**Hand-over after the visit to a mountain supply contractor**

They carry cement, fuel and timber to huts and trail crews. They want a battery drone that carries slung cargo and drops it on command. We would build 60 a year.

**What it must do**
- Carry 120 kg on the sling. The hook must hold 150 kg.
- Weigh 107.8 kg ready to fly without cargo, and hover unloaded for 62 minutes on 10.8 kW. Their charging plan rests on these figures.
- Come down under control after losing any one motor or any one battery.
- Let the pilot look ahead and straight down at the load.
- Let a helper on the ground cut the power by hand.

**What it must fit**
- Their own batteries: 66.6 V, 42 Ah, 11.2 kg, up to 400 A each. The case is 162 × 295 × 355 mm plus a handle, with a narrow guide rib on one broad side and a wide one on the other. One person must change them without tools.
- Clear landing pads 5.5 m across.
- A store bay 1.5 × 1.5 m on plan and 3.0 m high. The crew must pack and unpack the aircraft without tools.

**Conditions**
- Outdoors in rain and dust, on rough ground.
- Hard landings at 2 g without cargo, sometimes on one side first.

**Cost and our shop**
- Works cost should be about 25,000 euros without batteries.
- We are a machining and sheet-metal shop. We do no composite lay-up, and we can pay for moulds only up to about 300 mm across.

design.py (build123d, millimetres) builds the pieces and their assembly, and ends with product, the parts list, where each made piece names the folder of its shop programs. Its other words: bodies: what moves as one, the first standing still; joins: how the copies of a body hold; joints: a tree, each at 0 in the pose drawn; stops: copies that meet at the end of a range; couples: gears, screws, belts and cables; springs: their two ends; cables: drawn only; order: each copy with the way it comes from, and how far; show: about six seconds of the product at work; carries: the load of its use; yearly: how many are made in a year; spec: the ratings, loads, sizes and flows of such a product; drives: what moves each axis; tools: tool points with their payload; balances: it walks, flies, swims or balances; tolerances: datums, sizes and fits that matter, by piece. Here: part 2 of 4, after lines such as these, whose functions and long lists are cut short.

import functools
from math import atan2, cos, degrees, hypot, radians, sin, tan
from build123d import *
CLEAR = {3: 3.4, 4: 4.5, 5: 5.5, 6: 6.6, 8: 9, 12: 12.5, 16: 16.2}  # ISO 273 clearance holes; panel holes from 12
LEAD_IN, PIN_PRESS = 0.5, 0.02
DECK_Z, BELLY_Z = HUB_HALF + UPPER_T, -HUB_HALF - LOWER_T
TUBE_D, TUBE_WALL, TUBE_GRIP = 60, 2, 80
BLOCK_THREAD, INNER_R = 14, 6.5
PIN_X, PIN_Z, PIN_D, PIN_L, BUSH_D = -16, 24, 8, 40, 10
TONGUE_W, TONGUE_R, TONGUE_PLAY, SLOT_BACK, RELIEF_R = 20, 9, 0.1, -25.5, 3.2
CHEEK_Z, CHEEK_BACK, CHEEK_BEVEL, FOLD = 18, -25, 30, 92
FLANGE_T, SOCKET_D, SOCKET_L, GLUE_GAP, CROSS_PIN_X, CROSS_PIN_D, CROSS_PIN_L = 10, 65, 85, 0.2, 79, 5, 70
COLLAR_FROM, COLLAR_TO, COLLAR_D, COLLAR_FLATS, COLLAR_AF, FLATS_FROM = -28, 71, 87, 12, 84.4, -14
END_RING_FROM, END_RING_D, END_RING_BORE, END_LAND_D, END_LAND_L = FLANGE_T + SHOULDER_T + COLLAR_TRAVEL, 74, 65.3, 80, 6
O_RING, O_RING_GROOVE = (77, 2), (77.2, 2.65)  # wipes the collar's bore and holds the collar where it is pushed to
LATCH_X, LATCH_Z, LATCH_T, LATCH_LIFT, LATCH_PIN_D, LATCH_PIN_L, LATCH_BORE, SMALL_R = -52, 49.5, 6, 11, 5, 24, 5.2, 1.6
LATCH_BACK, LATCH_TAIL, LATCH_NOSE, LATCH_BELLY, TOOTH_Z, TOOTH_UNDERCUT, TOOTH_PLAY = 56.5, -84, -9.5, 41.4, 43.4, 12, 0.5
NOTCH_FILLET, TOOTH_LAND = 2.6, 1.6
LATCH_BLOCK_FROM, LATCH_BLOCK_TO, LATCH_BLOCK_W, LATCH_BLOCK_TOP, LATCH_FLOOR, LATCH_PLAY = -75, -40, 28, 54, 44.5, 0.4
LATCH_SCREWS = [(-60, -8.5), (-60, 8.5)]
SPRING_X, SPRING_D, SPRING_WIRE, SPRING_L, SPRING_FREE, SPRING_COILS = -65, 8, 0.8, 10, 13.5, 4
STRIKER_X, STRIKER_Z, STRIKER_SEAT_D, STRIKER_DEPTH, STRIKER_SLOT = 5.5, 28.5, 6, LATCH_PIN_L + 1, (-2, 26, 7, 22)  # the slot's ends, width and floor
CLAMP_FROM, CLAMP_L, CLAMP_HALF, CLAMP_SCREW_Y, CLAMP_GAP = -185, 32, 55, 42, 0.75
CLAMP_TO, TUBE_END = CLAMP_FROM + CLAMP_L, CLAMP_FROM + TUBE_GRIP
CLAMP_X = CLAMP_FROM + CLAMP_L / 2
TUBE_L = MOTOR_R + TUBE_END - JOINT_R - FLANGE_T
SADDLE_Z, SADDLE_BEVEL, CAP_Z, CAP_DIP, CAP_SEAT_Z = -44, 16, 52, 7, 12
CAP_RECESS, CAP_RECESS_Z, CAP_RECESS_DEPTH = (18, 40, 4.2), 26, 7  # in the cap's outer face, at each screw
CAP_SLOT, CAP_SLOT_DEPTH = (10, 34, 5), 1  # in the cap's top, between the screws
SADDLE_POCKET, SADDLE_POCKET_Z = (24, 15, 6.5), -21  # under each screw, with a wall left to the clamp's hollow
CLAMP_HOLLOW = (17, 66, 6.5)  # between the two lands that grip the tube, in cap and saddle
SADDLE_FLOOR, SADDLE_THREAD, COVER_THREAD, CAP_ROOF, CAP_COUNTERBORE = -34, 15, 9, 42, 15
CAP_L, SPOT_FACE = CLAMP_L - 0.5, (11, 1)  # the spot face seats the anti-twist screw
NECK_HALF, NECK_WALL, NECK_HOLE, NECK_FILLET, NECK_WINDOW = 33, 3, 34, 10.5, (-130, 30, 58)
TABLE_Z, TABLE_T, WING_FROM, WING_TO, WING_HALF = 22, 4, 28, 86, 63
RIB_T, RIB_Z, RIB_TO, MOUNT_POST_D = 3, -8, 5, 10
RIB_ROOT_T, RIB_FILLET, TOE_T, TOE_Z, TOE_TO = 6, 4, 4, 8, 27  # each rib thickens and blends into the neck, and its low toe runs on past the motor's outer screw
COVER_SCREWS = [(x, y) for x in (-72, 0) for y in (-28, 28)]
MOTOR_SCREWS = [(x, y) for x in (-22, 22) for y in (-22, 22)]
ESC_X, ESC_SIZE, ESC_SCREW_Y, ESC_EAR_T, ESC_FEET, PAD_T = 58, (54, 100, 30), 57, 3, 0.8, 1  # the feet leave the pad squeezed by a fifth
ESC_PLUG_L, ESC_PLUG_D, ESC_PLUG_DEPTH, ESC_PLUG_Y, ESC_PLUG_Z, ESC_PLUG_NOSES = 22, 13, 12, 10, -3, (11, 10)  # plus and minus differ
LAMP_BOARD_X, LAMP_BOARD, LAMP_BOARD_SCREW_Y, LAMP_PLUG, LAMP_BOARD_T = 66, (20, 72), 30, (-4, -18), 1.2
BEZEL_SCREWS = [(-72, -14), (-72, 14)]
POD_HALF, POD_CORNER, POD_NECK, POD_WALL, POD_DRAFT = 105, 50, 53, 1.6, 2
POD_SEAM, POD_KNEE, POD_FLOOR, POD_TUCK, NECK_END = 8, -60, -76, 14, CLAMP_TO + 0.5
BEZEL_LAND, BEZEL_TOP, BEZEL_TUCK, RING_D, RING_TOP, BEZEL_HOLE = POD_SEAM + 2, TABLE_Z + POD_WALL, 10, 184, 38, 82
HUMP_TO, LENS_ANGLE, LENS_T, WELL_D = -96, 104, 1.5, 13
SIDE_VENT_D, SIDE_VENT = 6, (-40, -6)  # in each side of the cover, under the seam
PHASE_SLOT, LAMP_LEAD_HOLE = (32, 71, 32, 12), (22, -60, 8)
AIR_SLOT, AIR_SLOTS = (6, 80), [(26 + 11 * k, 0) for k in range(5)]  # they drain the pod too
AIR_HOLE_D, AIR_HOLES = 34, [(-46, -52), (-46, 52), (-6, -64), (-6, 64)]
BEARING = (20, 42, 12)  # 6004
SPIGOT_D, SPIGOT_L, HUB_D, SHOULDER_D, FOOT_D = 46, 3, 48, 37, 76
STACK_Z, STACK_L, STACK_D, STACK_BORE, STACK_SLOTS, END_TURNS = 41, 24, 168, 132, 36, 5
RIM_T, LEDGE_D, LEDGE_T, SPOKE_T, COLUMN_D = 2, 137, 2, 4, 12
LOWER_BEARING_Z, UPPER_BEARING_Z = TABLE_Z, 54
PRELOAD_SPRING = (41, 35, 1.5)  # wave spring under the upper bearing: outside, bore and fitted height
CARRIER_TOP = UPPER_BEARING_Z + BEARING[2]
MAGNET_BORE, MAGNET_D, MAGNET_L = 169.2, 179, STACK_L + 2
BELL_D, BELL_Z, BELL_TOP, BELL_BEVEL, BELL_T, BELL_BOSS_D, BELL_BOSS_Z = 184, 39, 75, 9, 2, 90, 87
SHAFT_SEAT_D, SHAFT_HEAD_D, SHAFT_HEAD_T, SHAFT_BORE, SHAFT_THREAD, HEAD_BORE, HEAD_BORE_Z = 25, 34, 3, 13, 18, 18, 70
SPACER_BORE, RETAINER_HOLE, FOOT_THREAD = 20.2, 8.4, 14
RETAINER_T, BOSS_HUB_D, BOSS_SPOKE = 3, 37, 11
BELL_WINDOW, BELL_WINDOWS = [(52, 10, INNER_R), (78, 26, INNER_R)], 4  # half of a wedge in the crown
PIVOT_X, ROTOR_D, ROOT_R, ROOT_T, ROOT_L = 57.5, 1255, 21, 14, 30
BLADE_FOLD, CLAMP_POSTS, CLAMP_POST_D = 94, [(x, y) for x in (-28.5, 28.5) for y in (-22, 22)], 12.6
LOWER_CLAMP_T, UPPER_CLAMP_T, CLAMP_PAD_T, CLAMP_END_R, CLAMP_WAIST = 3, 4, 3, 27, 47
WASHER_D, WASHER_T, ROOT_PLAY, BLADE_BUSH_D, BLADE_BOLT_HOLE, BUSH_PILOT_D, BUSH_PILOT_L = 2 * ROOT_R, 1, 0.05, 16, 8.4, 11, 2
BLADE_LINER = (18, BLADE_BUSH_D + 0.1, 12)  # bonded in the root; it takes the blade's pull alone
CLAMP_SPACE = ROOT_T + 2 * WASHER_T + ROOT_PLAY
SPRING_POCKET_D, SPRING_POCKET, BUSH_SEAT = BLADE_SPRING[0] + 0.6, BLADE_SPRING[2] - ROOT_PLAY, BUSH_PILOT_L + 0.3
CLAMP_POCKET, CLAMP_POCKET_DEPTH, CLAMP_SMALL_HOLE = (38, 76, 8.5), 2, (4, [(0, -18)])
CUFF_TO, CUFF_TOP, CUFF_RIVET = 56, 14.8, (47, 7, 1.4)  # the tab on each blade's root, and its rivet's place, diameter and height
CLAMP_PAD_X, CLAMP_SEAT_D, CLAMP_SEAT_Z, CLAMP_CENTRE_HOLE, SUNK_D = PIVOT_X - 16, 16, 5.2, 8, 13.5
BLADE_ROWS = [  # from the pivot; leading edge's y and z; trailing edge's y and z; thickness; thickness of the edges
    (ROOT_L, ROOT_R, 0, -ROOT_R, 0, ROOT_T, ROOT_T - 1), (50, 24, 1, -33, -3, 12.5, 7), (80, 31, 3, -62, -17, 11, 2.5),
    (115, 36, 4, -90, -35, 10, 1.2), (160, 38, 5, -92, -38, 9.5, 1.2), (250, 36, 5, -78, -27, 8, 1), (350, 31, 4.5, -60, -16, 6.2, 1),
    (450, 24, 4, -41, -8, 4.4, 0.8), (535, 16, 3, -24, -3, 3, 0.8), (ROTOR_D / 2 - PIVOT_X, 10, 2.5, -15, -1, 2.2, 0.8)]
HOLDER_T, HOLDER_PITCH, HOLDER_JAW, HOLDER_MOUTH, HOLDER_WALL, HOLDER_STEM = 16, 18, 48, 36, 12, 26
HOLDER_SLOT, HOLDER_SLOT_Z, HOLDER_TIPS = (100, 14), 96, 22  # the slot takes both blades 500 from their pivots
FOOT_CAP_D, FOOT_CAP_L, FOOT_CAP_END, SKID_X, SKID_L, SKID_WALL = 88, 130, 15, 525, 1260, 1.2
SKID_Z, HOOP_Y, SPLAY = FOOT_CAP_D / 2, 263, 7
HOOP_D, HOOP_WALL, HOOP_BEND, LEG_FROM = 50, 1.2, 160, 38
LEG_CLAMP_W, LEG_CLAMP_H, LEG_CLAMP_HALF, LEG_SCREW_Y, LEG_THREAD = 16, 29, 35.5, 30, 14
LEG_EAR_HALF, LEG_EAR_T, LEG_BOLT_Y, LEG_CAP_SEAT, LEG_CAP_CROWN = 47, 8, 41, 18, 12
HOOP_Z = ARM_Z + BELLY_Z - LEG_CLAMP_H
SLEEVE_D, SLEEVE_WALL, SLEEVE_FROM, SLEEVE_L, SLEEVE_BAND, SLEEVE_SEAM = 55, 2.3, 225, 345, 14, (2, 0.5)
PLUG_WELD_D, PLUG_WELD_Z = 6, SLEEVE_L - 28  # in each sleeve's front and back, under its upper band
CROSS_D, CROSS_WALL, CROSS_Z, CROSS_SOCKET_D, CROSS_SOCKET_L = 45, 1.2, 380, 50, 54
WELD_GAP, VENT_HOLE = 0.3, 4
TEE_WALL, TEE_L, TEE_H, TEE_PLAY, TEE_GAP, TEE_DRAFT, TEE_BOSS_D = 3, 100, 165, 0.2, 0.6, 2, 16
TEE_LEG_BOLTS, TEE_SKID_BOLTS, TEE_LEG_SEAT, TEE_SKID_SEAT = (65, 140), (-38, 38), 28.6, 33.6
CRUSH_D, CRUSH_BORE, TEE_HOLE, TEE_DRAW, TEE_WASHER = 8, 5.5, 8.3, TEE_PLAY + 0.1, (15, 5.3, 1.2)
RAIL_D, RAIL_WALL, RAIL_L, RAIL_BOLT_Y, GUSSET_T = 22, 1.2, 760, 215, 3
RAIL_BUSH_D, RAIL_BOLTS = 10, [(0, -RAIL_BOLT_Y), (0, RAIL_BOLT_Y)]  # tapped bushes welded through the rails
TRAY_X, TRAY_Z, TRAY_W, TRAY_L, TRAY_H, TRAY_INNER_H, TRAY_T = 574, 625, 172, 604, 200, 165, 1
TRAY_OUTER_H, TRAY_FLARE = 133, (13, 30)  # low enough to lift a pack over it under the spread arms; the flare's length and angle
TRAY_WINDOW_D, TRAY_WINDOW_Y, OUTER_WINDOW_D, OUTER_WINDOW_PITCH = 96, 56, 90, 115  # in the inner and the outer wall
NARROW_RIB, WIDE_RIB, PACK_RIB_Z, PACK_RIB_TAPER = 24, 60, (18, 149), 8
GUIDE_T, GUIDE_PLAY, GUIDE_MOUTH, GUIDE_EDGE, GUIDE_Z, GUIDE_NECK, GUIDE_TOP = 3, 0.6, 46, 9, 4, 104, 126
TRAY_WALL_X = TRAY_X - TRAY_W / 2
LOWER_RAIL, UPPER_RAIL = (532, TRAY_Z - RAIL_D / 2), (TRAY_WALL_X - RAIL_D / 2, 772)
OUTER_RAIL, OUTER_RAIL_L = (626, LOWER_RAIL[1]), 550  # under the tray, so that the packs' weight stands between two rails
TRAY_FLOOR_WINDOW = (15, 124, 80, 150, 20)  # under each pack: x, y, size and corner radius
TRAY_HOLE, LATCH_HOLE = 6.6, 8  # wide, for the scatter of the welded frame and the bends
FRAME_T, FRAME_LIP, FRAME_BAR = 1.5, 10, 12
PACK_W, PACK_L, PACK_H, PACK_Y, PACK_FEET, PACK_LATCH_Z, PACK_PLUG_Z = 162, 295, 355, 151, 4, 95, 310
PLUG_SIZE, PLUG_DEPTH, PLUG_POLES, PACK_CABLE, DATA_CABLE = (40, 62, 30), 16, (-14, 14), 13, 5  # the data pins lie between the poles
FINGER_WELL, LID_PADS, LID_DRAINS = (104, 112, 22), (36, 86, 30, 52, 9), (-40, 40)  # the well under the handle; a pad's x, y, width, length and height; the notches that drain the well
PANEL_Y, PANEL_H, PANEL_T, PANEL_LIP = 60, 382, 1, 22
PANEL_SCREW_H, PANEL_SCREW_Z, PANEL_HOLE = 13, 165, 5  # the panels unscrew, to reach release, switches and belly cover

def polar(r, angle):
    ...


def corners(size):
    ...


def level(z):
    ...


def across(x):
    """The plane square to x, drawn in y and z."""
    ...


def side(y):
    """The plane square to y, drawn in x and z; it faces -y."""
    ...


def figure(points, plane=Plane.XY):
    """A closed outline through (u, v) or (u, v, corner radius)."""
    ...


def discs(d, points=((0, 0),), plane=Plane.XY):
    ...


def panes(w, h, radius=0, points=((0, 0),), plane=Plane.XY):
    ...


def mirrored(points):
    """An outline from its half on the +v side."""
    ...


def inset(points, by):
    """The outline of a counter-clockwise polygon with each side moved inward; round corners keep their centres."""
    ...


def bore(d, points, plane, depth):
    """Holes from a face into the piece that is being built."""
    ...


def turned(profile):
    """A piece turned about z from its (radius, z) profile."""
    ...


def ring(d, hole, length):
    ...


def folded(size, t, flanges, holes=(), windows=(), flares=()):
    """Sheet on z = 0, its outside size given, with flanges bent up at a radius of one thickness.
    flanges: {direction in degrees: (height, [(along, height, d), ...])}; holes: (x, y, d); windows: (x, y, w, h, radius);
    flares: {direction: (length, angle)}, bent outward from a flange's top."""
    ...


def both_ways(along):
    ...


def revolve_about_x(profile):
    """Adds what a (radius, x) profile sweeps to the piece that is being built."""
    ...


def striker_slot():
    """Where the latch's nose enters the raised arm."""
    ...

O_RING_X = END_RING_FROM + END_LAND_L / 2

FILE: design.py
END_RING_PROFILE = [(END_LAND_D / 2 - LEAD_IN, END_RING_FROM), (END_LAND_D / 2, END_RING_FROM + LEAD_IN), (END_LAND_D / 2, END_RING_FROM + END_LAND_L),
                    (END_RING_D / 2, END_RING_FROM + END_LAND_L), (END_RING_D / 2, SOCKET_L - 1.5), (END_RING_D / 2 - 1.5, SOCKET_L)]


def make_end_ring():  # the collar's outer stop
    root, width = O_RING_GROOVE
    with BuildPart() as piece:
        revolve_about_x(END_RING_PROFILE + [(END_RING_BORE / 2, SOCKET_L), (END_RING_BORE / 2, END_RING_FROM)])
        revolve(panes(width, END_LAND_D - root, points=[(O_RING_X, END_LAND_D / 2)]), Axis.X, mode=Mode.SUBTRACT)
        bore(CROSS_PIN_D + 0.1, [(CROSS_PIN_X, 0)], side(-END_RING_D), 2 * END_RING_D)
    return piece.part


def make_arm_tube():
    r, end = TUBE_D / 2, FLANGE_T + TUBE_L
    with BuildPart() as tube:
        revolve_about_x([(r - TUBE_WALL, FLANGE_T), (r - LEAD_IN, FLANGE_T), (r, FLANGE_T + 1), (r, end - 1), (r - LEAD_IN, end), (r - TUBE_WALL, end)])
        extrude(striker_slot(), amount=r, mode=Mode.SUBTRACT)
        bore(CROSS_PIN_D - PIN_PRESS, [(CROSS_PIN_X, 0)], side(-TUBE_D), 2 * TUBE_D)  # drilled and reamed through the socket, once the bond has cured
        bore(5.1, [(end - TUBE_END + CLAMP_X, 0)], level(0), TUBE_D)
    return tube.part


def raised(x, z):
    """Where a point of the arm lies when the arm is folded."""
    u, v = polar(hypot(x - PIN_X, z - PIN_Z), degrees(atan2(z - PIN_Z, x - PIN_X)) + FOLD)
    return PIN_X + u, PIN_Z + v


def latch_outline():
    """In x and z. The latch rests on the block's floor ahead of its pin; pressed, its heel meets that floor."""
    (pin_x, pin_z), reach = raised(STRIKER_X, STRIKER_Z), LATCH_PIN_D / 2 + TOOTH_PLAY
    roof, gap_x, seat = pin_z + reach, pin_x - reach - 0.4, LATCH_BLOCK_TOP
    face = [(pin_x + reach / cos(radians(TOOTH_UNDERCUT)) + (z - pin_z) * tan(radians(TOOTH_UNDERCUT)), z) for z in (roof, TOOTH_Z)]
    heel_x = LATCH_BLOCK_FROM + 1
    heel_z = LATCH_Z + (LATCH_FLOOR - LATCH_Z + (LATCH_X - heel_x) * sin(radians(LATCH_LIFT))) / cos(radians(LATCH_LIFT))
    tail = [(LATCH_X + 2, LATCH_BACK, 8), (SPRING_X + 4, seat + 4.5, 8), (LATCH_TAIL, seat + 5.5, 2), (LATCH_TAIL, seat + 1, 2), (heel_x, seat, SMALL_R), (heel_x, heel_z), (heel_x + 3, heel_z), (heel_x + 3, seat, SMALL_R)]
    pivot = [(SPRING_X + 6, seat, SMALL_R), (LATCH_X - 4, LATCH_FLOOR + LATCH_PLAY, 4), (LATCH_BLOCK_TO - 2, LATCH_FLOOR), (LATCH_BLOCK_TO + 4, LATCH_FLOOR, 3)]
    belly = [(COLLAR_FROM - 4, LATCH_BELLY, 1), (COLLAR_FROM + 1, LATCH_BELLY), (gap_x, TOOTH_Z), (gap_x, roof, NOTCH_FILLET)]
    nose = [(*face[0], NOTCH_FILLET), face[1], (face[1][0] + TOOTH_LAND, TOOTH_Z), (LATCH_NOSE, roof + 1, 1), (LATCH_NOSE, roof + 4, 1), (LATCH_NOSE - 5, LATCH_BACK, 4)]
    return figure(tail + pivot + belly + nose, Plane.XZ)


def make_arm_latch():
    with BuildPart() as latch:
        extrude(latch_outline(), amount=LATCH_T / 2, both=True)
        bore(LATCH_BORE, [(LATCH_X, LATCH_Z)], side(-LATCH_T), 2 * LATCH_T)
    return latch.part


def latch_block_plan():
    return panes(LATCH_BLOCK_TO - LATCH_BLOCK_FROM, LATCH_BLOCK_W, 8, [((LATCH_BLOCK_FROM + LATCH_BLOCK_TO) / 2, 0)], level(DECK_Z))


def make_latch_block():
    height = LATCH_BLOCK_TOP - DECK_Z
    with BuildPart() as block:
        extrude(latch_block_plan(), amount=height)
        extrude(panes(-2 * LATCH_TAIL, LATCH_T + LATCH_PLAY, points=[(LATCH_X, 0)], plane=level(LATCH_FLOOR)), amount=height, mode=Mode.SUBTRACT)
        bore(SPRING_D + 0.5, [(SPRING_X, 0)], level(LATCH_BLOCK_TOP), SPRING_L)
        bore(LATCH_PIN_D - PIN_PRESS, [(LATCH_X, LATCH_Z)], side(-LATCH_BLOCK_W), 2 * LATCH_BLOCK_W)
        bore(6, LATCH_SCREWS, level(LATCH_BLOCK_TOP), height)
    return block.part


def make_latch_spring():
    return ring(SPRING_D, SPRING_D - 2 * SPRING_WIRE, SPRING_L)


# ================================================================ Motor pod

CLAMP_BORE = TUBE_D + 0.1
CLAMP_SCREWS = [(CLAMP_X, -CLAMP_SCREW_Y), (CLAMP_X, CLAMP_SCREW_Y)]
ESC_SCREWS = [(ESC_X, -ESC_SCREW_Y), (ESC_X, ESC_SCREW_Y)]
LAMP_BOARD_SCREWS = [(LAMP_BOARD_X, -LAMP_BOARD_SCREW_Y), (LAMP_BOARD_X, LAMP_BOARD_SCREW_Y)]
UNDER_TABLE = TABLE_Z - TABLE_T
SADDLE = [(-CLAMP_HALF, -CLAMP_GAP), (-CLAMP_HALF, SADDLE_Z + SADDLE_BEVEL), (SADDLE_BEVEL - CLAMP_HALF, SADDLE_Z),
          (CLAMP_HALF - SADDLE_BEVEL, SADDLE_Z), (CLAMP_HALF, SADDLE_Z + SADDLE_BEVEL), (CLAMP_HALF, -CLAMP_GAP)]


def make_motor_mount():
    neck_to, rib, root, toe = TUBE_END + NECK_WALL, NECK_HALF - RIB_T, NECK_HALF - RIB_ROOT_T, NECK_HALF - TOE_T
    post, (back, front) = NECK_HALF - MOUNT_POST_D, sorted({x for x, _ in COVER_SCREWS})
    with BuildPart() as mount:
        extrude(figure(SADDLE, across(CLAMP_FROM)), amount=CLAMP_L, dir=(1, 0, 0))
        extrude(panes(2 * NECK_HALF, 2 * NECK_HALF, plane=across(CLAMP_TO)), amount=neck_to - CLAMP_TO)
        extrude(figure(mirrored([(neck_to, NECK_HALF), (WING_FROM, NECK_HALF, 10.5), (WING_FROM + 20, WING_HALF, 6), (WING_TO - 20, WING_HALF, 6), (WING_TO, WING_HALF - 20, 6)]), level(TABLE_Z)), amount=TABLE_T, dir=(0, 0, -1))
        blend = [(CLAMP_TO - 1, CLAMP_HALF - 8), (CLAMP_TO, CLAMP_HALF - 8), (CLAMP_TO, NECK_HALF, NECK_FILLET), (CLAMP_TO + 15, NECK_HALF)]
        extrude(figure(mirrored(blend), level(-NECK_HALF)), amount=NECK_HALF - CLAMP_GAP, dir=(0, 0, 1))
        for s in (-1, 1):
            plan = [(TOE_TO, NECK_HALF, 1.5), (TOE_TO, toe, 1.5), (front + 14, toe, INNER_R), (front + 5, post, 3), (front - 5, post, 3), (front - 11, rib, INNER_R), (back + 11, rib, INNER_R), (back + 5, post, 3),
                    (back - 5, post, 3), (back - 11, root, INNER_R), (neck_to, root, INNER_R), (neck_to, root - 8), (neck_to - 1, root - 8), (neck_to - 1, NECK_HALF)]
            extrude(figure([(x, s * y, *r) for x, y, *r in plan], level(RIB_Z - RIB_FILLET)), amount=UNDER_TABLE - RIB_Z + RIB_FILLET, dir=(0, 0, 1))
        under_ribs = [(neck_to, SADDLE_Z), (neck_to, RIB_Z, RIB_FILLET), (RIB_TO, RIB_Z), (RIB_TO, TOE_Z, RIB_FILLET), (WING_TO, TOE_Z), (WING_TO, SADDLE_Z)]
        extrude(figure(under_ribs, Plane.XZ), amount=WING_HALF, both=True, mode=Mode.SUBTRACT)
        extrude(discs(CLAMP_BORE, plane=across(CLAMP_FROM)), amount=TUBE_GRIP, mode=Mode.SUBTRACT)
        bore(NECK_HOLE, [(0, 0)], across(neck_to), NECK_WALL)
        extrude(panes(*NECK_WINDOW[1:], INNER_R, [(NECK_WINDOW[0], 0)]), amount=NECK_HALF, both=True, mode=Mode.SUBTRACT)
        extrude(panes(*CLAMP_HOLLOW, [(CLAMP_X, 0)]), amount=SADDLE_FLOOR, mode=Mode.SUBTRACT)
        extrude(panes(*SADDLE_POCKET, CLAMP_SCREWS, level(SADDLE_POCKET_Z)), amount=SADDLE_Z, mode=Mode.SUBTRACT)
        bore(6, CLAMP_SCREWS, level(-CLAMP_GAP), SADDLE_THREAD)
        bore(5, [(CLAMP_X, 0)], level(0), -SADDLE_Z)
        bore(SPOT_FACE[0], [(CLAMP_X, 0)], level(SADDLE_Z + SPOT_FACE[1]), SPOT_FACE[1])
        bore(4, COVER_SCREWS, level(RIB_Z + COVER_THREAD), COVER_THREAD)
        for d, points in ((SPIGOT_D, [(0, 0)]), (CLEAR[6], MOTOR_SCREWS), (4, ESC_SCREWS), (3, BEZEL_SCREWS + LAMP_BOARD_SCREWS)):
            bore(d, points, level(TABLE_Z), TABLE_T)
    return mount.part


def make_clamp_cap():
    dip = CLAMP_SCREW_Y - 11
    with BuildPart() as cap:
        half = [(CLAMP_HALF, CLAMP_GAP), (CLAMP_HALF, CAP_Z, 4), (dip, CAP_Z, 2), (dip - CAP_DIP, CAP_Z - CAP_DIP, INNER_R)]
        extrude(figure(half + [(-y, z, *r) for y, z, *r in reversed(half)], across(0)), amount=CAP_L / 2, both=True)
        extrude(discs(CLAMP_BORE, plane=across(0)), amount=CLAMP_L, both=True, mode=Mode.SUBTRACT)
        screws = [(0, y) for _, y in CLAMP_SCREWS]
        bore(CLEAR[6], screws, level(CAP_Z), CAP_Z)
        bore(CAP_COUNTERBORE, screws, level(CAP_Z), CAP_Z - CAP_SEAT_Z)
        extrude(panes(*CLAMP_HOLLOW), amount=CAP_ROOF, mode=Mode.SUBTRACT)
        extrude(panes(*CAP_RECESS, [(y, CAP_RECESS_Z) for _, y in screws], across(CAP_L / 2)), amount=-CAP_RECESS_DEPTH, mode=Mode.SUBTRACT)
        extrude(panes(*CAP_SLOT, plane=level(CAP_Z - CAP_DIP)), amount=-CAP_SLOT_DEPTH, mode=Mode.SUBTRACT)
    return cap.part


def pod_plan(z, by):
    """The pod's eight-sided plan at a height, drawn in by so much."""
    a, b = POD_HALF, POD_HALF - POD_CORNER
    return figure(inset([(a, -b), (a, b), (b, a), (-b, a), (-a, b), (-a, -b), (-b, -a), (b, -a)], by), level(z))


def drafted(height):
    return abs(height) * tan(radians(POD_DRAFT))


def neck_end(way):
    """All that lies inboard of the shells' open end, which leans away from the seam for the mould's shut-off."""
    return figure([(NECK_END - 5, POD_SEAM - way * 100), (NECK_END + 5, POD_SEAM + way * 100), (2 * NECK_END, POD_SEAM + way * 100), (2 * NECK_END, POD_SEAM - way * 100)], Plane.XZ)


@functools.cache
def cover_body(under):
    """The pod cover as a solid, that far under its skin."""
    knee, slant = drafted(POD_KNEE - POD_SEAM), under * tan(radians(22.5))
    neck = [(-POD_NECK, POD_SEAM + 10), (drafted(30) - POD_NECK, SADDLE_Z + SADDLE_BEVEL), (SADDLE_BEVEL - POD_NECK, SADDLE_Z + 1)]
    with BuildPart() as body:
        loft([pod_plan(POD_SEAM, under), pod_plan(POD_KNEE + slant, knee + under), pod_plan(POD_FLOOR + under, knee + POD_TUCK + slant)], ruled=True)
        extrude(figure(inset(neck + [(-y, z) for y, z in reversed(neck)], under), across(NECK_END - 5)), amount=POD_CORNER + 25, dir=(1, 0, 0))
        split(bisect_by=level(POD_SEAM), keep=Keep.BOTTOM)
        extrude(neck_end(-1), amount=POD_HALF, both=True, mode=Mode.SUBTRACT)
    return body.part


def cover_well(under):
    """A screw's well as a solid, from outside (0) or with its wall."""
    top, r = RIB_Z - POD_WALL + under, WELL_D / 2 - POD_WALL + under
    return turned([(0, POD_FLOOR), (r + drafted(top - POD_FLOOR), POD_FLOOR), (r, top), (0, top)])


def cover_moulding():
    wall, well = cover_well(POD_WALL), cover_well(0)
    with BuildPart() as cover:
        add(cover_body(0))
        add(cover_body(POD_WALL), mode=Mode.SUBTRACT)
        with Locations(*COVER_SCREWS):
            add(wall)
            add(well, mode=Mode.SUBTRACT)
        bore(CLEAR[4], COVER_SCREWS, level(RIB_Z), POD_WALL)
        extrude(panes(*AIR_SLOT, AIR_SLOT[0] / 2, AIR_SLOTS, level(POD_FLOOR)), amount=POD_WALL, mode=Mode.SUBTRACT)
    return cover.part


def make_pod_cover():
    moulding = cover_moulding()
    with BuildPart() as cover:
        add(moulding)
        bore(SIDE_VENT_D, [SIDE_VENT], side(-POD_HALF), 2 * POD_HALF)
    return cover.part


@functools.cache
def bezel_body(under):
    """The bezel's lid and the hump over the mount's neck as a solid, that far under the skin."""
    lean = atan2(BEZEL_TUCK, BEZEL_TOP - BEZEL_LAND)
    wall = under / cos(lean)
    hump = [(POD_NECK + drafted(10), POD_SEAM - 10), (POD_NECK - drafted(16), BEZEL_TOP), (POD_NECK - 13, RING_TOP)]
    with BuildPart() as neck:
        extrude(figure(inset(hump + [(-y, z) for y, z in reversed(hump)], under), across(NECK_END - 5)), amount=POD_CORNER + 25, dir=(1, 0, 0))
        lid = BEZEL_TOP - under
        extrude(figure([(HUMP_TO - under + drafted(RING_TOP - lid), lid), (0, lid), (0, RING_TOP + 5), (HUMP_TO - under - drafted(5), RING_TOP + 5)], Plane.XZ), amount=POD_HALF, both=True, mode=Mode.SUBTRACT)
    with BuildPart() as body:
        loft([pod_plan(POD_SEAM, wall), pod_plan(BEZEL_LAND, wall + drafted(BEZEL_LAND - POD_SEAM)), pod_plan(BEZEL_TOP - under, BEZEL_TUCK - under * tan(lean) + wall)], ruled=True)
        add(neck.part)
        split(bisect_by=level(POD_SEAM))
        extrude(neck_end(1), amount=POD_HALF, both=True, mode=Mode.SUBTRACT)
    return body.part


def make_pod_bezel():
    r, lean = RING_D / 2, (RING_TOP - BEZEL_TOP) * tan(radians(1))
    with BuildPart() as bezel:
        add(bezel_body(0))
        add(bezel_body(POD_WALL), mode=Mode.SUBTRACT)
        wall = [(r - POD_WALL, BEZEL_TOP), (r, BEZEL_TOP), (r - lean, RING_TOP), (r - POD_WALL + lean, RING_TOP)]
        revolve(figure(wall, Plane(Rot(0, 0, LENS_ANGLE / 2) * Plane.XZ.location)), Axis.Z, 360 - LENS_ANGLE)
        for d, points in ((BEZEL_HOLE, [(0, 0)]), (AIR_HOLE_D, AIR_HOLES), (CLEAR[3], BEZEL_SCREWS + LAMP_BOARD_SCREWS),
                          (CLEAR[5], ESC_SCREWS), (LAMP_LEAD_HOLE[2], [LAMP_LEAD_HOLE[:2]])):
            bore(d, points, level(BEZEL_TOP), POD_WALL)
        extrude(panes(*PHASE_SLOT[2:], PHASE_SLOT[3] / 2, [PHASE_SLOT[:2]], level(TABLE_Z)), amount=POD_WALL, mode=Mode.SUBTRACT)
    return bezel.part


LENS_SPAN = LENS_ANGLE - 0.5


def make_pod_lens():
    r = RING_D / 2
    with BuildPart() as lens:
        wall = [(r - LENS_T, 0), (r, 0), (r, RING_TOP - BEZEL_TOP), (r - LENS_T, RING_TOP - BEZEL_TOP)]
        revolve(figure(wall, Plane.XZ), Axis.Z, LENS_SPAN)
    return lens.part


def make_lamp_board():
    with BuildPart() as board:
        extrude(panes(*LAMP_BOARD, 2), amount=LAMP_BOARD_T)
        bore(3.2, [(0, y) for _, y in LAMP_BOARD_SCREWS], level(LAMP_BOARD_T), LAMP_BOARD_T)
    return board.part


def make_speed_controller():
    (w, l, h), ears = ESC_SIZE, [(0, y) for _, y in ESC_SCREWS]
    with BuildPart() as esc:
        extrude(panes(w, l, 12), amount=-h)
        extrude(panes(16, 2 * ESC_SCREW_Y + 13, 5), amount=-ESC_EAR_T)
        extrude(discs(10, ears), amount=ESC_FEET)
        bore(CLEAR[4], ears, level(ESC_FEET), ESC_FEET + ESC_EAR_T)
        extrude(panes(3, l - 24, points=[(x, 0) for x in range(-18, 19, 9)], plane=level(-h)), amount=-8)
        for y, nose in zip((ESC_PLUG_Y, -ESC_PLUG_Y), ESC_PLUG_NOSES):
            bore(nose, [(y, ESC_PLUG_Z - UNDER_TABLE + ESC_FEET)], across(ESC_PLUG_DEPTH - w / 2), ESC_PLUG_DEPTH)
    return esc.part


def arm_plug(nose):  # slim enough to be drawn through the arm
    r = ESC_PLUG_D / 2
    return turned([(0, -ESC_PLUG_DEPTH), (nose / 2 - LEAD_IN, -ESC_PLUG_DEPTH), (nose / 2, LEAD_IN - ESC_PLUG_DEPTH), (nose / 2, 0), (r, 0), (r, ESC_PLUG_L - 6), (r - 1.5, ESC_PLUG_L), (0, ESC_PLUG_L)])


def make_thermal_pad():
    with BuildPart() as pad:
        extrude(panes(*ESC_SIZE[:2], 12), amount=PAD_T)
    return pad.part


# ================================================================ Motor

CARRIER_PROFILE = [(SPIGOT_D / 2 - 0.53, TABLE_Z - SPIGOT_L), (SPIGOT_D / 2 - 0.03, TABLE_Z - SPIGOT_L + LEAD_IN), (SPIGOT_D / 2 - 0.03, TABLE_Z), (FOOT_D / 2, TABLE_Z), (FOOT_D / 2, STACK_Z - LEDGE_T),
                   (LEDGE_D / 2, STACK_Z - LEDGE_T), (LEDGE_D / 2, STACK_Z), (STACK_BORE / 2 - 0.03, STACK_Z), (STACK_BORE / 2 - 0.03, CARRIER_TOP - 1), (STACK_BORE / 2 - 1, CARRIER_TOP)]
SEAT_R, SPRING_SEAT_Z = BEARING[1] / 2 + 0.01, UPPER_BEARING_Z - PRELOAD_SPRING[2]  # H7; the outer rings are bonded, the upper one once the spring has set it
CARRIER_BORE = [(SEAT_R + LEAD_IN, CARRIER_TOP), (SEAT_R, CARRIER_TOP - LEAD_IN), (SEAT_R, SPRING_SEAT_Z), (SHOULDER_D / 2, SPRING_SEAT_Z), (SHOULDER_D / 2, LOWER_BEARING_Z + BEARING[2]),
                (SEAT_R, LOWER_BEARING_Z + BEARING[2]), (SEAT_R, TABLE_Z - SPIGOT_L + 0.3), (SEAT_R + 0.3, TABLE_Z - SPIGOT_L)]


def carrier_windows():
    """The four windows between the carrier's spokes."""
    with BuildSketch() as windows:
        Circle(STACK_BORE / 2 - RIM_T)
        Circle(HUB_D / 2, mode=Mode.SUBTRACT)
        for angle in (45, 135):
            Rectangle(STACK_BORE, SPOKE_T, rotation=angle, mode=Mode.SUBTRACT)
            SlotCenterToCenter(2 * hypot(*MOTOR_SCREWS[0]), COLUMN_D, rotation=angle, mode=Mode.SUBTRACT)
        fillet([v for v in windows.vertices() if not HUB_D / 2 + 1 < hypot(v.X, v.Y) < FOOT_D / 2 - 2], INNER_R)
    return windows.sketch


def make_stator_carrier():
    with BuildPart() as carrier:
        revolve(figure(CARRIER_PROFILE + CARRIER_BORE, Plane.XZ), Axis.Z)
        extrude(carrier_windows(), amount=CARRIER_TOP, mode=Mode.SUBTRACT)
        bore(6, MOTOR_SCREWS, level(TABLE_Z + FOOT_THREAD), FOOT_THREAD)
    return carrier.part

def make_stator():
    inner, outer = LEDGE_D / 2 + 2, STACK_D / 2 - 3
    with BuildPart() as stator:
        with BuildSketch():
            Circle(STACK_D / 2)
            Circle(STACK_BORE / 2, mode=Mode.SUBTRACT)
            with PolarLocations(STACK_D / 2, STACK_SLOTS):
                Rectangle(4, 3, mode=Mode.SUBTRACT)
        extrude(amount=STACK_L)
        revolve(figure([(inner, -END_TURNS, 3), (outer, -END_TURNS, 3), (outer, STACK_L + END_TURNS, 3), (inner, STACK_L + END_TURNS, 3)], Plane.XZ), Axis.Z)
    return stator.part


MAGNET_Z = STACK_Z + (STACK_L - MAGNET_L) / 2
BELL_PROFILE = [(BELL_D / 2 - LEAD_IN, BELL_Z), (BELL_D / 2, BELL_Z + LEAD_IN), (BELL_D / 2, BELL_TOP - BELL_BEVEL), (BELL_D / 2 - BELL_BEVEL, BELL_TOP),
                (BELL_BOSS_D / 2, BELL_TOP), (BELL_BOSS_D / 2, BELL_BOSS_Z - LEAD_IN), (BELL_BOSS_D / 2 - LEAD_IN, BELL_BOSS_Z)]
BELL_BORE = [(SHAFT_SEAT_D / 2 + LEAD_IN, BELL_BOSS_Z), (SHAFT_SEAT_D / 2, BELL_BOSS_Z - LEAD_IN), (SHAFT_SEAT_D / 2, BELL_TOP - BELL_T), (BELL_D / 2 - BELL_BEVEL - 1, BELL_TOP - BELL_T),
             (MAGNET_D / 2 - 2, BELL_TOP - BELL_BEVEL + 1), (MAGNET_D / 2 - 2, MAGNET_Z + MAGNET_L), (MAGNET_D / 2 + 0.04, MAGNET_Z + MAGNET_L), (MAGNET_D / 2 + 0.04, BELL_Z + LEAD_IN), (MAGNET_D / 2 + LEAD_IN, BELL_Z)]


def bell_windows():
    with BuildSketch() as windows:
        with PolarLocations(0, BELL_WINDOWS):
            add(figure(mirrored(BELL_WINDOW)[::-1]))
    return windows.sketch


def boss_pockets():
    """Under the boss, between four spokes that carry the clamp's screws."""
    with BuildSketch() as pockets:
        Circle(BELL_BOSS_D / 2 - BELL_T)
        Circle(BOSS_HUB_D / 2, mode=Mode.SUBTRACT)
        for x, y in CLAMP_POSTS[2:]:
            Rectangle(BELL_D, BOSS_SPOKE, rotation=degrees(atan2(y, x)), mode=Mode.SUBTRACT)
        fillet(pockets.vertices().filter_by(lambda v: abs(v.Y) > 1), INNER_R)
    return pockets.sketch


def make_bell():
    with BuildPart() as bell:
        revolve(figure(BELL_PROFILE + BELL_BORE, Plane.XZ), Axis.Z)
        bore(6, CLAMP_POSTS, level(BELL_BOSS_Z), BELL_BOSS_Z - BELL_TOP + BELL_T)
        extrude(level(BELL_TOP - BELL_T) * boss_pockets(), amount=BELL_BOSS_Z - BELL_TOP, dir=(0, 0, 1), mode=Mode.SUBTRACT)
        extrude(level(BELL_TOP) * bell_windows(), amount=BELL_T, dir=(0, 0, -1), mode=Mode.SUBTRACT)
    return bell.part


SHAFT_END, SHAFT_TOP = LOWER_BEARING_Z + 0.3, BELL_BOSS_Z + SHAFT_HEAD_T
SHAFT_PROFILE = [(BEARING[0] / 2 - LEAD_IN, SHAFT_END), (BEARING[0] / 2, SHAFT_END + LEAD_IN), (BEARING[0] / 2, CARRIER_TOP), (SHAFT_SEAT_D / 2 - 0.3, CARRIER_TOP), (SHAFT_SEAT_D / 2 + 0.025, CARRIER_TOP + 1),
                 (SHAFT_SEAT_D / 2 + 0.025, BELL_BOSS_Z), (SHAFT_HEAD_D / 2, BELL_BOSS_Z), (SHAFT_HEAD_D / 2, SHAFT_TOP - LEAD_IN), (SHAFT_HEAD_D / 2 - LEAD_IN, SHAFT_TOP)]


def make_motor_shaft():
    floor = SHAFT_END + SHAFT_THREAD
    return turned(SHAFT_PROFILE + [(HEAD_BORE / 2, SHAFT_TOP), (HEAD_BORE / 2, HEAD_BORE_Z), (SHAFT_BORE / 2, HEAD_BORE_Z), (SHAFT_BORE / 2, floor), (4, floor), (4, SHAFT_END)])


BEARING_SPACER_L = UPPER_BEARING_Z - LOWER_BEARING_Z - BEARING[2]


def make_bearing_spacer():
    return ring(SHAFT_SEAT_D, SPACER_BORE, BEARING_SPACER_L)


def make_retainer():
    return ring(SHAFT_SEAT_D, RETAINER_HOLE, RETAINER_T)


# ================================================================ Blade clamp and blades

PIVOTS = [(-PIVOT_X, 0), (PIVOT_X, 0)]


def clamp_plan(waist, z):
    with BuildSketch(level(z)) as plan:
        with BuildLine():
            x, y = PIVOT_X + CLAMP_END_R * cos(radians(65)), CLAMP_END_R * sin(radians(65))
            for s in (-1, 1):
                ThreePointArc((s * x, -y), (s * (PIVOT_X + CLAMP_END_R), 0), (s * x, y))
                ThreePointArc((-x, s * y), (0, s * waist), (x, s * y))
        make_face()
    return plan.sketch


def make_lower_clamp():
    with BuildPart() as clamp:
        extrude(clamp_plan(CLAMP_END_R + 9, 0), amount=LOWER_CLAMP_T)
        for d, points in ((SHAFT_HEAD_D + 0.3, [(0, 0)]), (CLEAR[6], CLAMP_POSTS), (BUSH_PILOT_D, PIVOTS)):
            bore(d, points, level(LOWER_CLAMP_T), LOWER_CLAMP_T)
    return clamp.part


def make_upper_clamp():
    top = UPPER_CLAMP_T + CLAMP_PAD_T
    with BuildPart() as clamp:
        extrude(clamp_plan(CLAMP_WAIST, 0), amount=top)
        extrude(panes(2 * CLAMP_PAD_X, 3 * CLAMP_WAIST, plane=level(UPPER_CLAMP_T)), amount=CLAMP_PAD_T, mode=Mode.SUBTRACT)
        extrude(discs(CLAMP_POST_D, CLAMP_POSTS), amount=-CLAMP_SPACE)
        extrude(panes(*CLAMP_POCKET), amount=CLAMP_POCKET_DEPTH, mode=Mode.SUBTRACT)
        extrude(discs(SPRING_POCKET_D, PIVOTS), amount=SPRING_POCKET, mode=Mode.SUBTRACT)
        extrude(discs(BUSH_PILOT_D, PIVOTS), amount=SPRING_POCKET + BUSH_SEAT, mode=Mode.SUBTRACT)
        bore(*CLAMP_SMALL_HOLE, level(top), top)
        bore(CLAMP_SEAT_D, PIVOTS, level(top), top - CLAMP_SEAT_Z)
        bore(BLADE_BOLT_HOLE, PIVOTS, level(top), top)
        bore(CLAMP_CENTRE_HOLE, [(0, 0)], level(top), top)
        with Locations(*[(x, y, UPPER_CLAMP_T) for x, y in CLAMP_POSTS]):
            CounterSinkHole(CLEAR[6] / 2, SUNK_D / 2, counter_sink_angle=90)
    return clamp.part


def blade_section(s, lead_y, lead_z, trail_y, trail_z, t, edge):
    """The airfoil s from the pivot: blunt edges, the fullest point a third of the chord back, a little camber."""
    def skin(way):
        return [(s, lead_y + (trail_y - lead_y) * f, ROOT_T / 2 + lead_z + (trail_z - lead_z) * f + way * edge / 2 + (t - edge) * fullness * (way / 2 + 0.3 * (t < ROOT_T)))
                for f, fullness in ((0, 0), (0.08, 0.55), (0.33, 1), (0.7, 0.65), (1, 0))]
    with BuildLine() as section:
        for way in (1, -1):
            Spline(skin(way), tangents=None)
        for k in (0, -1):
            Line(skin(1)[k], skin(-1)[k])
    return Face(Wire(section.edges()))


@functools.cache
def make_anticlockwise_blade():
    sections = [blade_section(*row) for row in BLADE_ROWS]
    with BuildPart() as blade:
        with BuildSketch():
            Circle(ROOT_R)
            Rectangle(ROOT_L, 2 * ROOT_R, align=(Align.MIN, Align.CENTER))
            Circle(BLADE_LINER[0] / 2 + 0.03, mode=Mode.SUBTRACT)
        extrude(amount=ROOT_T)
        loft(sections)
        extrude(figure(mirrored([(ROOT_R + 0.5, 16), (CUFF_TO, 4, 3.5)]), level(ROOT_T / 2)), amount=CUFF_TOP - ROOT_T / 2, dir=(0, 0, 1))
        extrude(discs(CUFF_RIVET[1], [(CUFF_RIVET[0], 0)], level(CUFF_TOP)), amount=CUFF_RIVET[2], taper=35)
    return blade.part


def make_clockwise_blade():
    left = make_anticlockwise_blade()
    with BuildPart() as blade:
        add(left)
        mirror(about=Plane.XZ, mode=Mode.REPLACE)
    return blade.part


PILOT_R, BLADE_BUSH_L = BUSH_PILOT_D / 2 - 0.02, CLAMP_SPACE + SPRING_POCKET
BUSH_END = [(PILOT_R - 0.3, -BUSH_PILOT_L), (PILOT_R, 0.3 - BUSH_PILOT_L), (PILOT_R, 0), (BLADE_BUSH_D / 2 - 0.3, 0), (BLADE_BUSH_D / 2, 0.3)]
BLADE_BUSH_PROFILE = BUSH_END + [(r, BLADE_BUSH_L - z) for r, z in reversed(BUSH_END)]


def make_blade_bush():  # alike at both ends; seated in both plates and clamped solid, it takes the blade's pull and sets the root's end play
    return turned(BLADE_BUSH_PROFILE + [(BLADE_BOLT_HOLE / 2, BLADE_BUSH_L + BUSH_PILOT_L), (BLADE_BOLT_HOLE / 2, -BUSH_PILOT_L)])


def make_friction_washer():
    return ring(WASHER_D, BLADE_BUSH_D + 0.3, WASHER_T)


def make_blade_holder():  # its jaw grips the hoop, and spreads to grip the arm
    (w, h), r = HOLDER_SLOT, HOLDER_JAW / 2 + HOLDER_WALL
    with BuildPart() as holder:
        with BuildSketch() as outline:
            Circle(r)
            add(panes(HOLDER_STEM, HOLDER_SLOT_Z, points=[(0, HOLDER_SLOT_Z / 2)]))
            add(panes(w + 2 * HOLDER_WALL, h + 2 * HOLDER_WALL, h / 2 + HOLDER_WALL, [(0, HOLDER_SLOT_Z)]))
            fillet(outline.vertices().filter_by(lambda v: abs(abs(v.X) - HOLDER_STEM / 2) < 0.01), HOLDER_WALL)
            add(panes(w, h, h / 2, [(0, HOLDER_SLOT_Z)]), mode=Mode.SUBTRACT)
            Circle(HOLDER_JAW / 2, mode=Mode.SUBTRACT)
            add(figure([(-HOLDER_MOUTH / 2, 0), (-HOLDER_MOUTH / 2, 5 - HOLDER_TIPS), (-HOLDER_JAW / 2, -HOLDER_TIPS), (-r, -HOLDER_TIPS), (-r, -r),
                        (r, -r), (r, -HOLDER_TIPS), (HOLDER_JAW / 2, -HOLDER_TIPS), (HOLDER_MOUTH / 2, 5 - HOLDER_TIPS), (HOLDER_MOUTH / 2, 0)]), mode=Mode.SUBTRACT)
        extrude(amount=HOLDER_T)
    return holder.part


# ================================================================ Landing frame

def leg_x(z):
    return SKID_X - (z - SKID_Z) * tan(radians(SPLAY))


def along_leg(s):
    return SKID_X - s * sin(radians(SPLAY)), SKID_Z + s * cos(radians(SPLAY))


LEG = Pos(SKID_X, 0, SKID_Z) * Rot(0, -SPLAY, 0)
LEG_FACES = [Plane(Rot(0, 0, a) * LEG * across(HOOP_D / 2).location) for a in (0, 180)]


def make_hoop():
    x, z = along_leg(LEG_FROM)
    with BuildPart() as hoop:
        with BuildLine(Plane.XZ):
            FilletPolyline((x, z), (leg_x(HOOP_Z), HOOP_Z), (-leg_x(HOOP_Z), HOOP_Z), (-x, z), radius=HOOP_BEND)
        with BuildSketch(Plane(LEG).offset(LEG_FROM)):
            Circle(HOOP_D / 2)
            Circle(HOOP_D / 2 - HOOP_WALL, mode=Mode.SUBTRACT)
        sweep()
        for face in LEG_FACES:
            bore(TEE_HOLE, [(0, z) for z in TEE_LEG_BOLTS], face.offset(1), HOOP_D + 2)
    return hoop.part


def make_leg_sleeve():
    width, depth = SLEEVE_SEAM
    with BuildPart() as sleeve:
        add(ring(SLEEVE_D, SLEEVE_D - 2 * SLEEVE_WALL, SLEEVE_L))
        revolve(panes(2 * depth, width, points=[(SLEEVE_D / 2, z) for z in (SLEEVE_BAND, SLEEVE_L - SLEEVE_BAND)], plane=Plane.XZ), Axis.Z, mode=Mode.SUBTRACT)
        bore(PLUG_WELD_D, [(0, PLUG_WELD_Z)], side(-SLEEVE_D), 2 * SLEEVE_D)
    return sleeve.part


CROSS_HALF = round(leg_x(CROSS_Z)) - 34
COPE = Plane((0, 0, CROSS_SOCKET_L), (0, 1, 0), (cos(radians(SPLAY)), 0, -sin(radians(SPLAY))))  # square to the leg, on its axis


def make_cross_tube():
    with BuildPart() as tube:
        extrude(discs(CROSS_D, plane=across(-CROSS_HALF)), amount=2 * CROSS_HALF)
        bore(CROSS_D - 2 * CROSS_WALL, [(0, 0)], across(CROSS_HALF), 2 * CROSS_HALF)
        bore(VENT_HOLE, [(0, 0)], level(0), CROSS_D)  # vent and drain
    return tube.part


def make_cross_socket():
    """The branch of the tee on a leg sleeve."""
    with BuildPart() as socket:
        add(ring(CROSS_SOCKET_D, CROSS_SOCKET_D - 2 * SLEEVE_WALL, CROSS_SOCKET_L))
        extrude(discs(SLEEVE_D + WELD_GAP, plane=COPE), amount=SLEEVE_D, both=True, mode=Mode.SUBTRACT)
    return socket.part


def make_tray_gusset():
    def beside(z, d):
        return leg_x(z) + (d / 2 + 0.1) / cos(radians(SPLAY)), z
    step, top, shelf = along_leg(SLEEVE_FROM + SLEEVE_L)[1] + 5, UPPER_RAIL[1] + 40, TRAY_Z - 6
    tip = OUTER_RAIL[0] + RAIL_D
    with BuildPart() as gusset:
        extrude(figure([beside(top, HOOP_D), beside(step, HOOP_D), beside(step, SLEEVE_D), beside(shelf - 115, SLEEVE_D), (TRAY_X + 20, shelf - 65, 12), (tip, shelf - 22, 12), (tip, shelf, 2),
                        (TRAY_WALL_X - 4, shelf, 2), (TRAY_WALL_X - 4, top, 8)]), amount=GUSSET_T, dir=(0, 0, 1))
        bore(RAIL_D + WELD_GAP, [LOWER_RAIL, OUTER_RAIL, UPPER_RAIL], level(GUSSET_T), GUSSET_T)
    return gusset.part


def rail_tube(length):
    with BuildPart() as rail:
        extrude(discs(RAIL_D, plane=side(length / 2)), amount=length)
        bore(RAIL_D - 2 * RAIL_WALL, [(0, 0)], side(-length / 2), length)
        bore(RAIL_BUSH_D + WELD_GAP, RAIL_BOLTS, level(RAIL_D), 2 * RAIL_D)
    return rail.part


def make_tray_rail():
    return rail_tube(RAIL_L)


def make_outer_rail():
    return rail_tube(OUTER_RAIL_L)


def make_rail_bush():
    return ring(RAIL_BUSH_D, 5, RAIL_D)


def make_rail_plug():
    r = RAIL_D / 2
    return turned([(0, 6), (r + 1, 6, 4), (r + 1, 0), (r - RAIL_WALL + 0.3, 0), (r - RAIL_WALL + 0.3, -12), (r - RAIL_WALL - 0.5, -14), (r - 4, -14), (r - 4, 2), (0, 2)])


LEG_EAR_HOLES, LEG_CLAMP_HOLES = ([(0, -y), (0, y)] for y in (LEG_BOLT_Y, LEG_SCREW_Y))


def leg_clamp_half(half):
    """Half of a split clamp round a hoop, from half of its profile."""
    with BuildPart() as clamp:
        extrude(figure(half + [(-y, z, *r) for y, z, *r in reversed(half)], across(0)), amount=LEG_CLAMP_W / 2, both=True)
        extrude(discs(HOOP_D + 0.2, plane=across(0)), amount=LEG_CLAMP_W, both=True, mode=Mode.SUBTRACT)
    return clamp.part


def make_leg_saddle():  # its ears are screwed through the lower plate, one into a long truss and one into a root bracket
    ear = LEG_CLAMP_H - LEG_EAR_T
    with BuildPart() as saddle:
        add(leg_clamp_half([(LEG_CLAMP_HALF, CLAMP_GAP), (LEG_CLAMP_HALF, ear), (LEG_EAR_HALF, ear), (LEG_EAR_HALF, LEG_CLAMP_H)]))
        bore(CLEAR[6], LEG_EAR_HOLES, level(LEG_CLAMP_H), LEG_EAR_T)
        bore(5, LEG_CLAMP_HOLES, level(CLAMP_GAP + LEG_THREAD), LEG_THREAD)
    return saddle.part


def make_leg_cap():
    with BuildPart() as cap:
        add(leg_clamp_half([(LEG_CLAMP_HALF, CLAMP_GAP), (LEG_CLAMP_HALF, LEG_CAP_SEAT), (2 * LEG_CAP_CROWN, LEG_CAP_SEAT, RELIEF_R), (LEG_CAP_CROWN, LEG_CLAMP_H)]))
        bore(CLEAR[5], LEG_CLAMP_HOLES, level(LEG_CAP_SEAT), LEG_CAP_SEAT)
    return cap.part


TEE_BOLTS = [(TEE_LEG_SEAT, 0, z) for z in TEE_LEG_BOLTS] + [(TEE_SKID_SEAT, y, 0) for y in TEE_SKID_BOLTS]


def tee_body(wall):
    """The skid and the leg as one solid, grown by a wall."""
    with BuildPart() as body:
        extrude(discs(TUBE_D + TEE_PLAY + 2 * wall, plane=Plane.XZ), amount=TEE_L, both=True)
        extrude(discs(HOOP_D + TEE_PLAY + 2 * wall), amount=TEE_H + 20)
    return body.part


def make_tee_half():
    """Two of these are bolted face to face round leg and skid."""
    run = TUBE_D * tan(radians(TEE_DRAFT))
    with BuildPart() as tee:
        add(tee_body(TEE_WALL))
        for x, y, z in TEE_BOLTS:
            extrude(discs(TEE_BOSS_D, [(y, z)], across(x)), amount=-5, taper=-5)
        add(tee_body(0), mode=Mode.SUBTRACT)
        outside = [(TEE_GAP, -TEE_L / 2), (TEE_GAP + TUBE_D, run - TEE_L / 2), (TEE_GAP + TUBE_D, TEE_L / 2 - run), (TEE_GAP, TEE_L / 2)]
        extrude(figure(outside), amount=2 * TEE_H, both=True, mode=Mode.INTERSECT)
        split(bisect_by=Plane((0, 0, TEE_H), z_dir=(run, 0, TUBE_D)), keep=Keep.BOTTOM)
        bore(TEE_HOLE, [(y, z) for _, y, z in TEE_BOLTS], across(TUBE_D), TUBE_D)
    return tee.part


LEG_CRUSH_L, SKID_CRUSH_L = 2 * TEE_LEG_SEAT - TEE_DRAW, 2 * TEE_SKID_SEAT - TEE_DRAW


def make_leg_crush_sleeve():
    return ring(CRUSH_D, CRUSH_BORE, LEG_CRUSH_L)


def make_skid_crush_sleeve():
    return ring(CRUSH_D, CRUSH_BORE, SKID_CRUSH_L)


def make_skid():
    with BuildPart() as skid:
        extrude(discs(TUBE_D, plane=side(SKID_L / 2)), amount=SKID_L)
        bore(TUBE_D - 2 * SKID_WALL, [(0, 0)], side(-SKID_L / 2), SKID_L)
        bore(TEE_HOLE, [(y + step, 0) for y in (-HOOP_Y, HOOP_Y) for step in TEE_SKID_BOLTS], across(TUBE_D), 2 * TUBE_D)
    return skid.part


FOOT_CAP_BORE = TUBE_D - 2  # stretched onto the skid
FOOT_CAP_PROFILE = [(3, FOOT_CAP_END), (FOOT_CAP_D / 2 - 2, FOOT_CAP_END, 5), (FOOT_CAP_D / 2, FOOT_CAP_END - FOOT_CAP_L + 16), (TUBE_D / 2 + 6, FOOT_CAP_END - FOOT_CAP_L),
                    (FOOT_CAP_BORE / 2, FOOT_CAP_END - FOOT_CAP_L), (FOOT_CAP_BORE / 2, 0), (3, 0)]


def make_foot_cap():
    return turned(FOOT_CAP_PROFILE)


# ================================================================ Trays and packs

TRAY = dict(size=(TRAY_W, TRAY_L), t=TRAY_T,
            flanges={0: (TRAY_OUTER_H, [(k * OUTER_WINDOW_PITCH, TRAY_OUTER_H / 2, OUTER_WINDOW_D) for k in range(-2, 3)]),
                     180: (TRAY_INNER_H, [(s * RAIL_BOLT_Y, UPPER_RAIL[1] - TRAY_Z, TRAY_HOLE) for s in (-1, 1)] + [(s * PACK_Y, TRAY_T + PACK_LATCH_Z, LATCH_HOLE) for s in (-1, 1)]
                           + [(s * TRAY_WINDOW_Y, TRAY_INNER_H / 2 - 8, TRAY_WINDOW_D) for s in (-1, 1)])}, flares={0: TRAY_FLARE},
            holes=[(x - TRAY_X, y, TRAY_HOLE) for x, _ in (LOWER_RAIL, OUTER_RAIL) for _, y in RAIL_BOLTS],
            windows=[(TRAY_FLOOR_WINDOW[0], y, *TRAY_FLOOR_WINDOW[2:]) for y in both_ways(TRAY_FLOOR_WINDOW[1])])


def make_pack_tray():
    return folded(**TRAY)


def make_pack_guide():
    slot, mouth = (NARROW_RIB + GUIDE_PLAY) / 2, GUIDE_MOUTH / 2
    half = [(slot + GUIDE_EDGE, GUIDE_Z, 3), (slot + GUIDE_EDGE, GUIDE_NECK - 4, 10), (mouth + GUIDE_EDGE, GUIDE_TOP - 6, 3), (mouth + GUIDE_EDGE, GUIDE_TOP, 1), (mouth, GUIDE_TOP, 1),
            (slot, GUIDE_NECK, 10), (slot, GUIDE_Z + GUIDE_EDGE, 3)]
    with BuildPart() as guide:
        extrude(figure(half + [(-y, z, r) for y, z, r in reversed(half)]), amount=GUIDE_T, dir=(0, 0, 1))
    return guide.part


def make_tray_end():
    with BuildPart() as end:
        extrude(panes(TRAY_W, TRAY_H, 2, [(0, TRAY_H / 2)]), amount=TRAY_T)
    return end.part


def make_tray_frame():
    w, h = TRAY_W - 2 * FRAME_BAR - 10, (TRAY_H - 5 * FRAME_BAR) / 2
    with BuildPart() as frame:
        extrude(panes(TRAY_W + FRAME_LIP, TRAY_H + 4, 6, [(FRAME_LIP / 2, TRAY_H / 2 + 2)]), amount=FRAME_T)
        extrude(panes(w, h, 4, [(0, TRAY_H / 2 + s * (h + FRAME_BAR) / 2) for s in (-1, 1)]), amount=FRAME_T, mode=Mode.SUBTRACT)
    return frame.part


def make_pack():
    """The cased pack round its cell block of 218 x 138 x 204; the socket and the latch's thread face -x."""
    rib = TRAY_W / 2 - TRAY_T
    with BuildPart() as pack:
        extrude(panes(PACK_W, PACK_L, 8, plane=level(PACK_FEET)), amount=PACK_H - PACK_FEET)
        chamfer(pack.edges().group_by(Axis.Z)[-1], 5)
        with BuildSketch(level(PACK_H - 16)):
            RectangleRounded(PACK_W + 2, PACK_L + 2, 8)
            RectangleRounded(PACK_W - 3, PACK_L - 3, 6.5, mode=Mode.SUBTRACT)
        extrude(amount=2, mode=Mode.SUBTRACT)
        extrude(panes(PACK_W - 20, 24, 4, [(0, -122), (0, 122)]), amount=PACK_FEET)
        extrude(panes(rib - 0.3, WIDE_RIB, 1, [((rib - 0.3) / 2, 0)], level(PACK_FEET)), amount=PACK_RIB_Z[1] - PACK_FEET)
        loft([panes(2 * proud, w, points=[(-PACK_W / 2, 0)], plane=level(z)) for proud, w, z in (
            (1, NARROW_RIB - PACK_RIB_TAPER, PACK_RIB_Z[0]), (rib - PACK_W / 2, NARROW_RIB, PACK_RIB_Z[0] + PACK_RIB_TAPER), (rib - PACK_W / 2, NARROW_RIB, PACK_RIB_Z[1]))], ruled=True)
        for s in (-1, 1):
            extrude(panes(PACK_W - 24, PACK_H - 56, 5, [(0, PACK_H / 2 - 4)], side(s * PACK_L / 2)), amount=1, both=True, mode=Mode.SUBTRACT)
        extrude(panes(*LID_PADS[2:4], 3, corners((2 * LID_PADS[0], 2 * LID_PADS[1])), level(PACK_H)), amount=LID_PADS[4])
        extrude(panes(*FINGER_WELL[:2], 10, plane=level(PACK_H)), amount=-FINGER_WELL[2], mode=Mode.SUBTRACT)
        extrude(panes(PACK_W / 2, 6, points=[(PACK_W / 2, y) for y in LID_DRAINS], plane=level(PACK_H)), amount=-FINGER_WELL[2], mode=Mode.SUBTRACT)
        extrude(panes(26, 70, 3, [(0, 95), (0, -95)], level(PACK_H)), amount=-3, mode=Mode.SUBTRACT)
        handle = [(-125, PACK_H - 3), (-100, PACK_H + 24, 8), (100, PACK_H + 24, 8), (125, PACK_H - 3), (108, PACK_H - 3), (92, PACK_H + 15, 4), (-92, PACK_H + 15, 4), (-108, PACK_H - 3)]
        extrude(figure(handle, Plane.YZ), amount=13, both=True)
        extrude(panes(PLUG_SIZE[1] - 8, PLUG_SIZE[2] - 8, 4, [(0, PACK_PLUG_Z)], across(-PACK_W / 2)), amount=PLUG_DEPTH, mode=Mode.SUBTRACT)
        extrude(discs(6, [(0, PACK_LATCH_Z)], across(-rib)), amount=12, mode=Mode.SUBTRACT)
    return pack.part


def make_pack_plug():
    l, w, h = PLUG_SIZE
    with BuildPart() as plug:
        extrude(panes(w, h, 6, plane=across(0)), amount=-l)
        extrude(panes(w - 8, h - 8, 4, plane=across(0)), amount=PLUG_DEPTH)
        bore(PACK_CABLE + 0.5, [(y, 0) for y in PLUG_POLES], across(PLUG_DEPTH), l + PLUG_DEPTH)
        bore(DATA_CABLE + 0.5, [(0, 0)], across(PLUG_DEPTH), l + PLUG_DEPTH)
    return plug.part


def make_thumb_screw():
    return turned([(0, -10), (3, -10), (3, 0), (7, 0), (7, 7), (12, 8), (12, 15, 1.5), (0, 15)])


# ================================================================ Load carrier

PANEL_SCREWS = corners((2 * (PANEL_Y - PANEL_SCREW_H), 2 * PANEL_SCREW_Z))
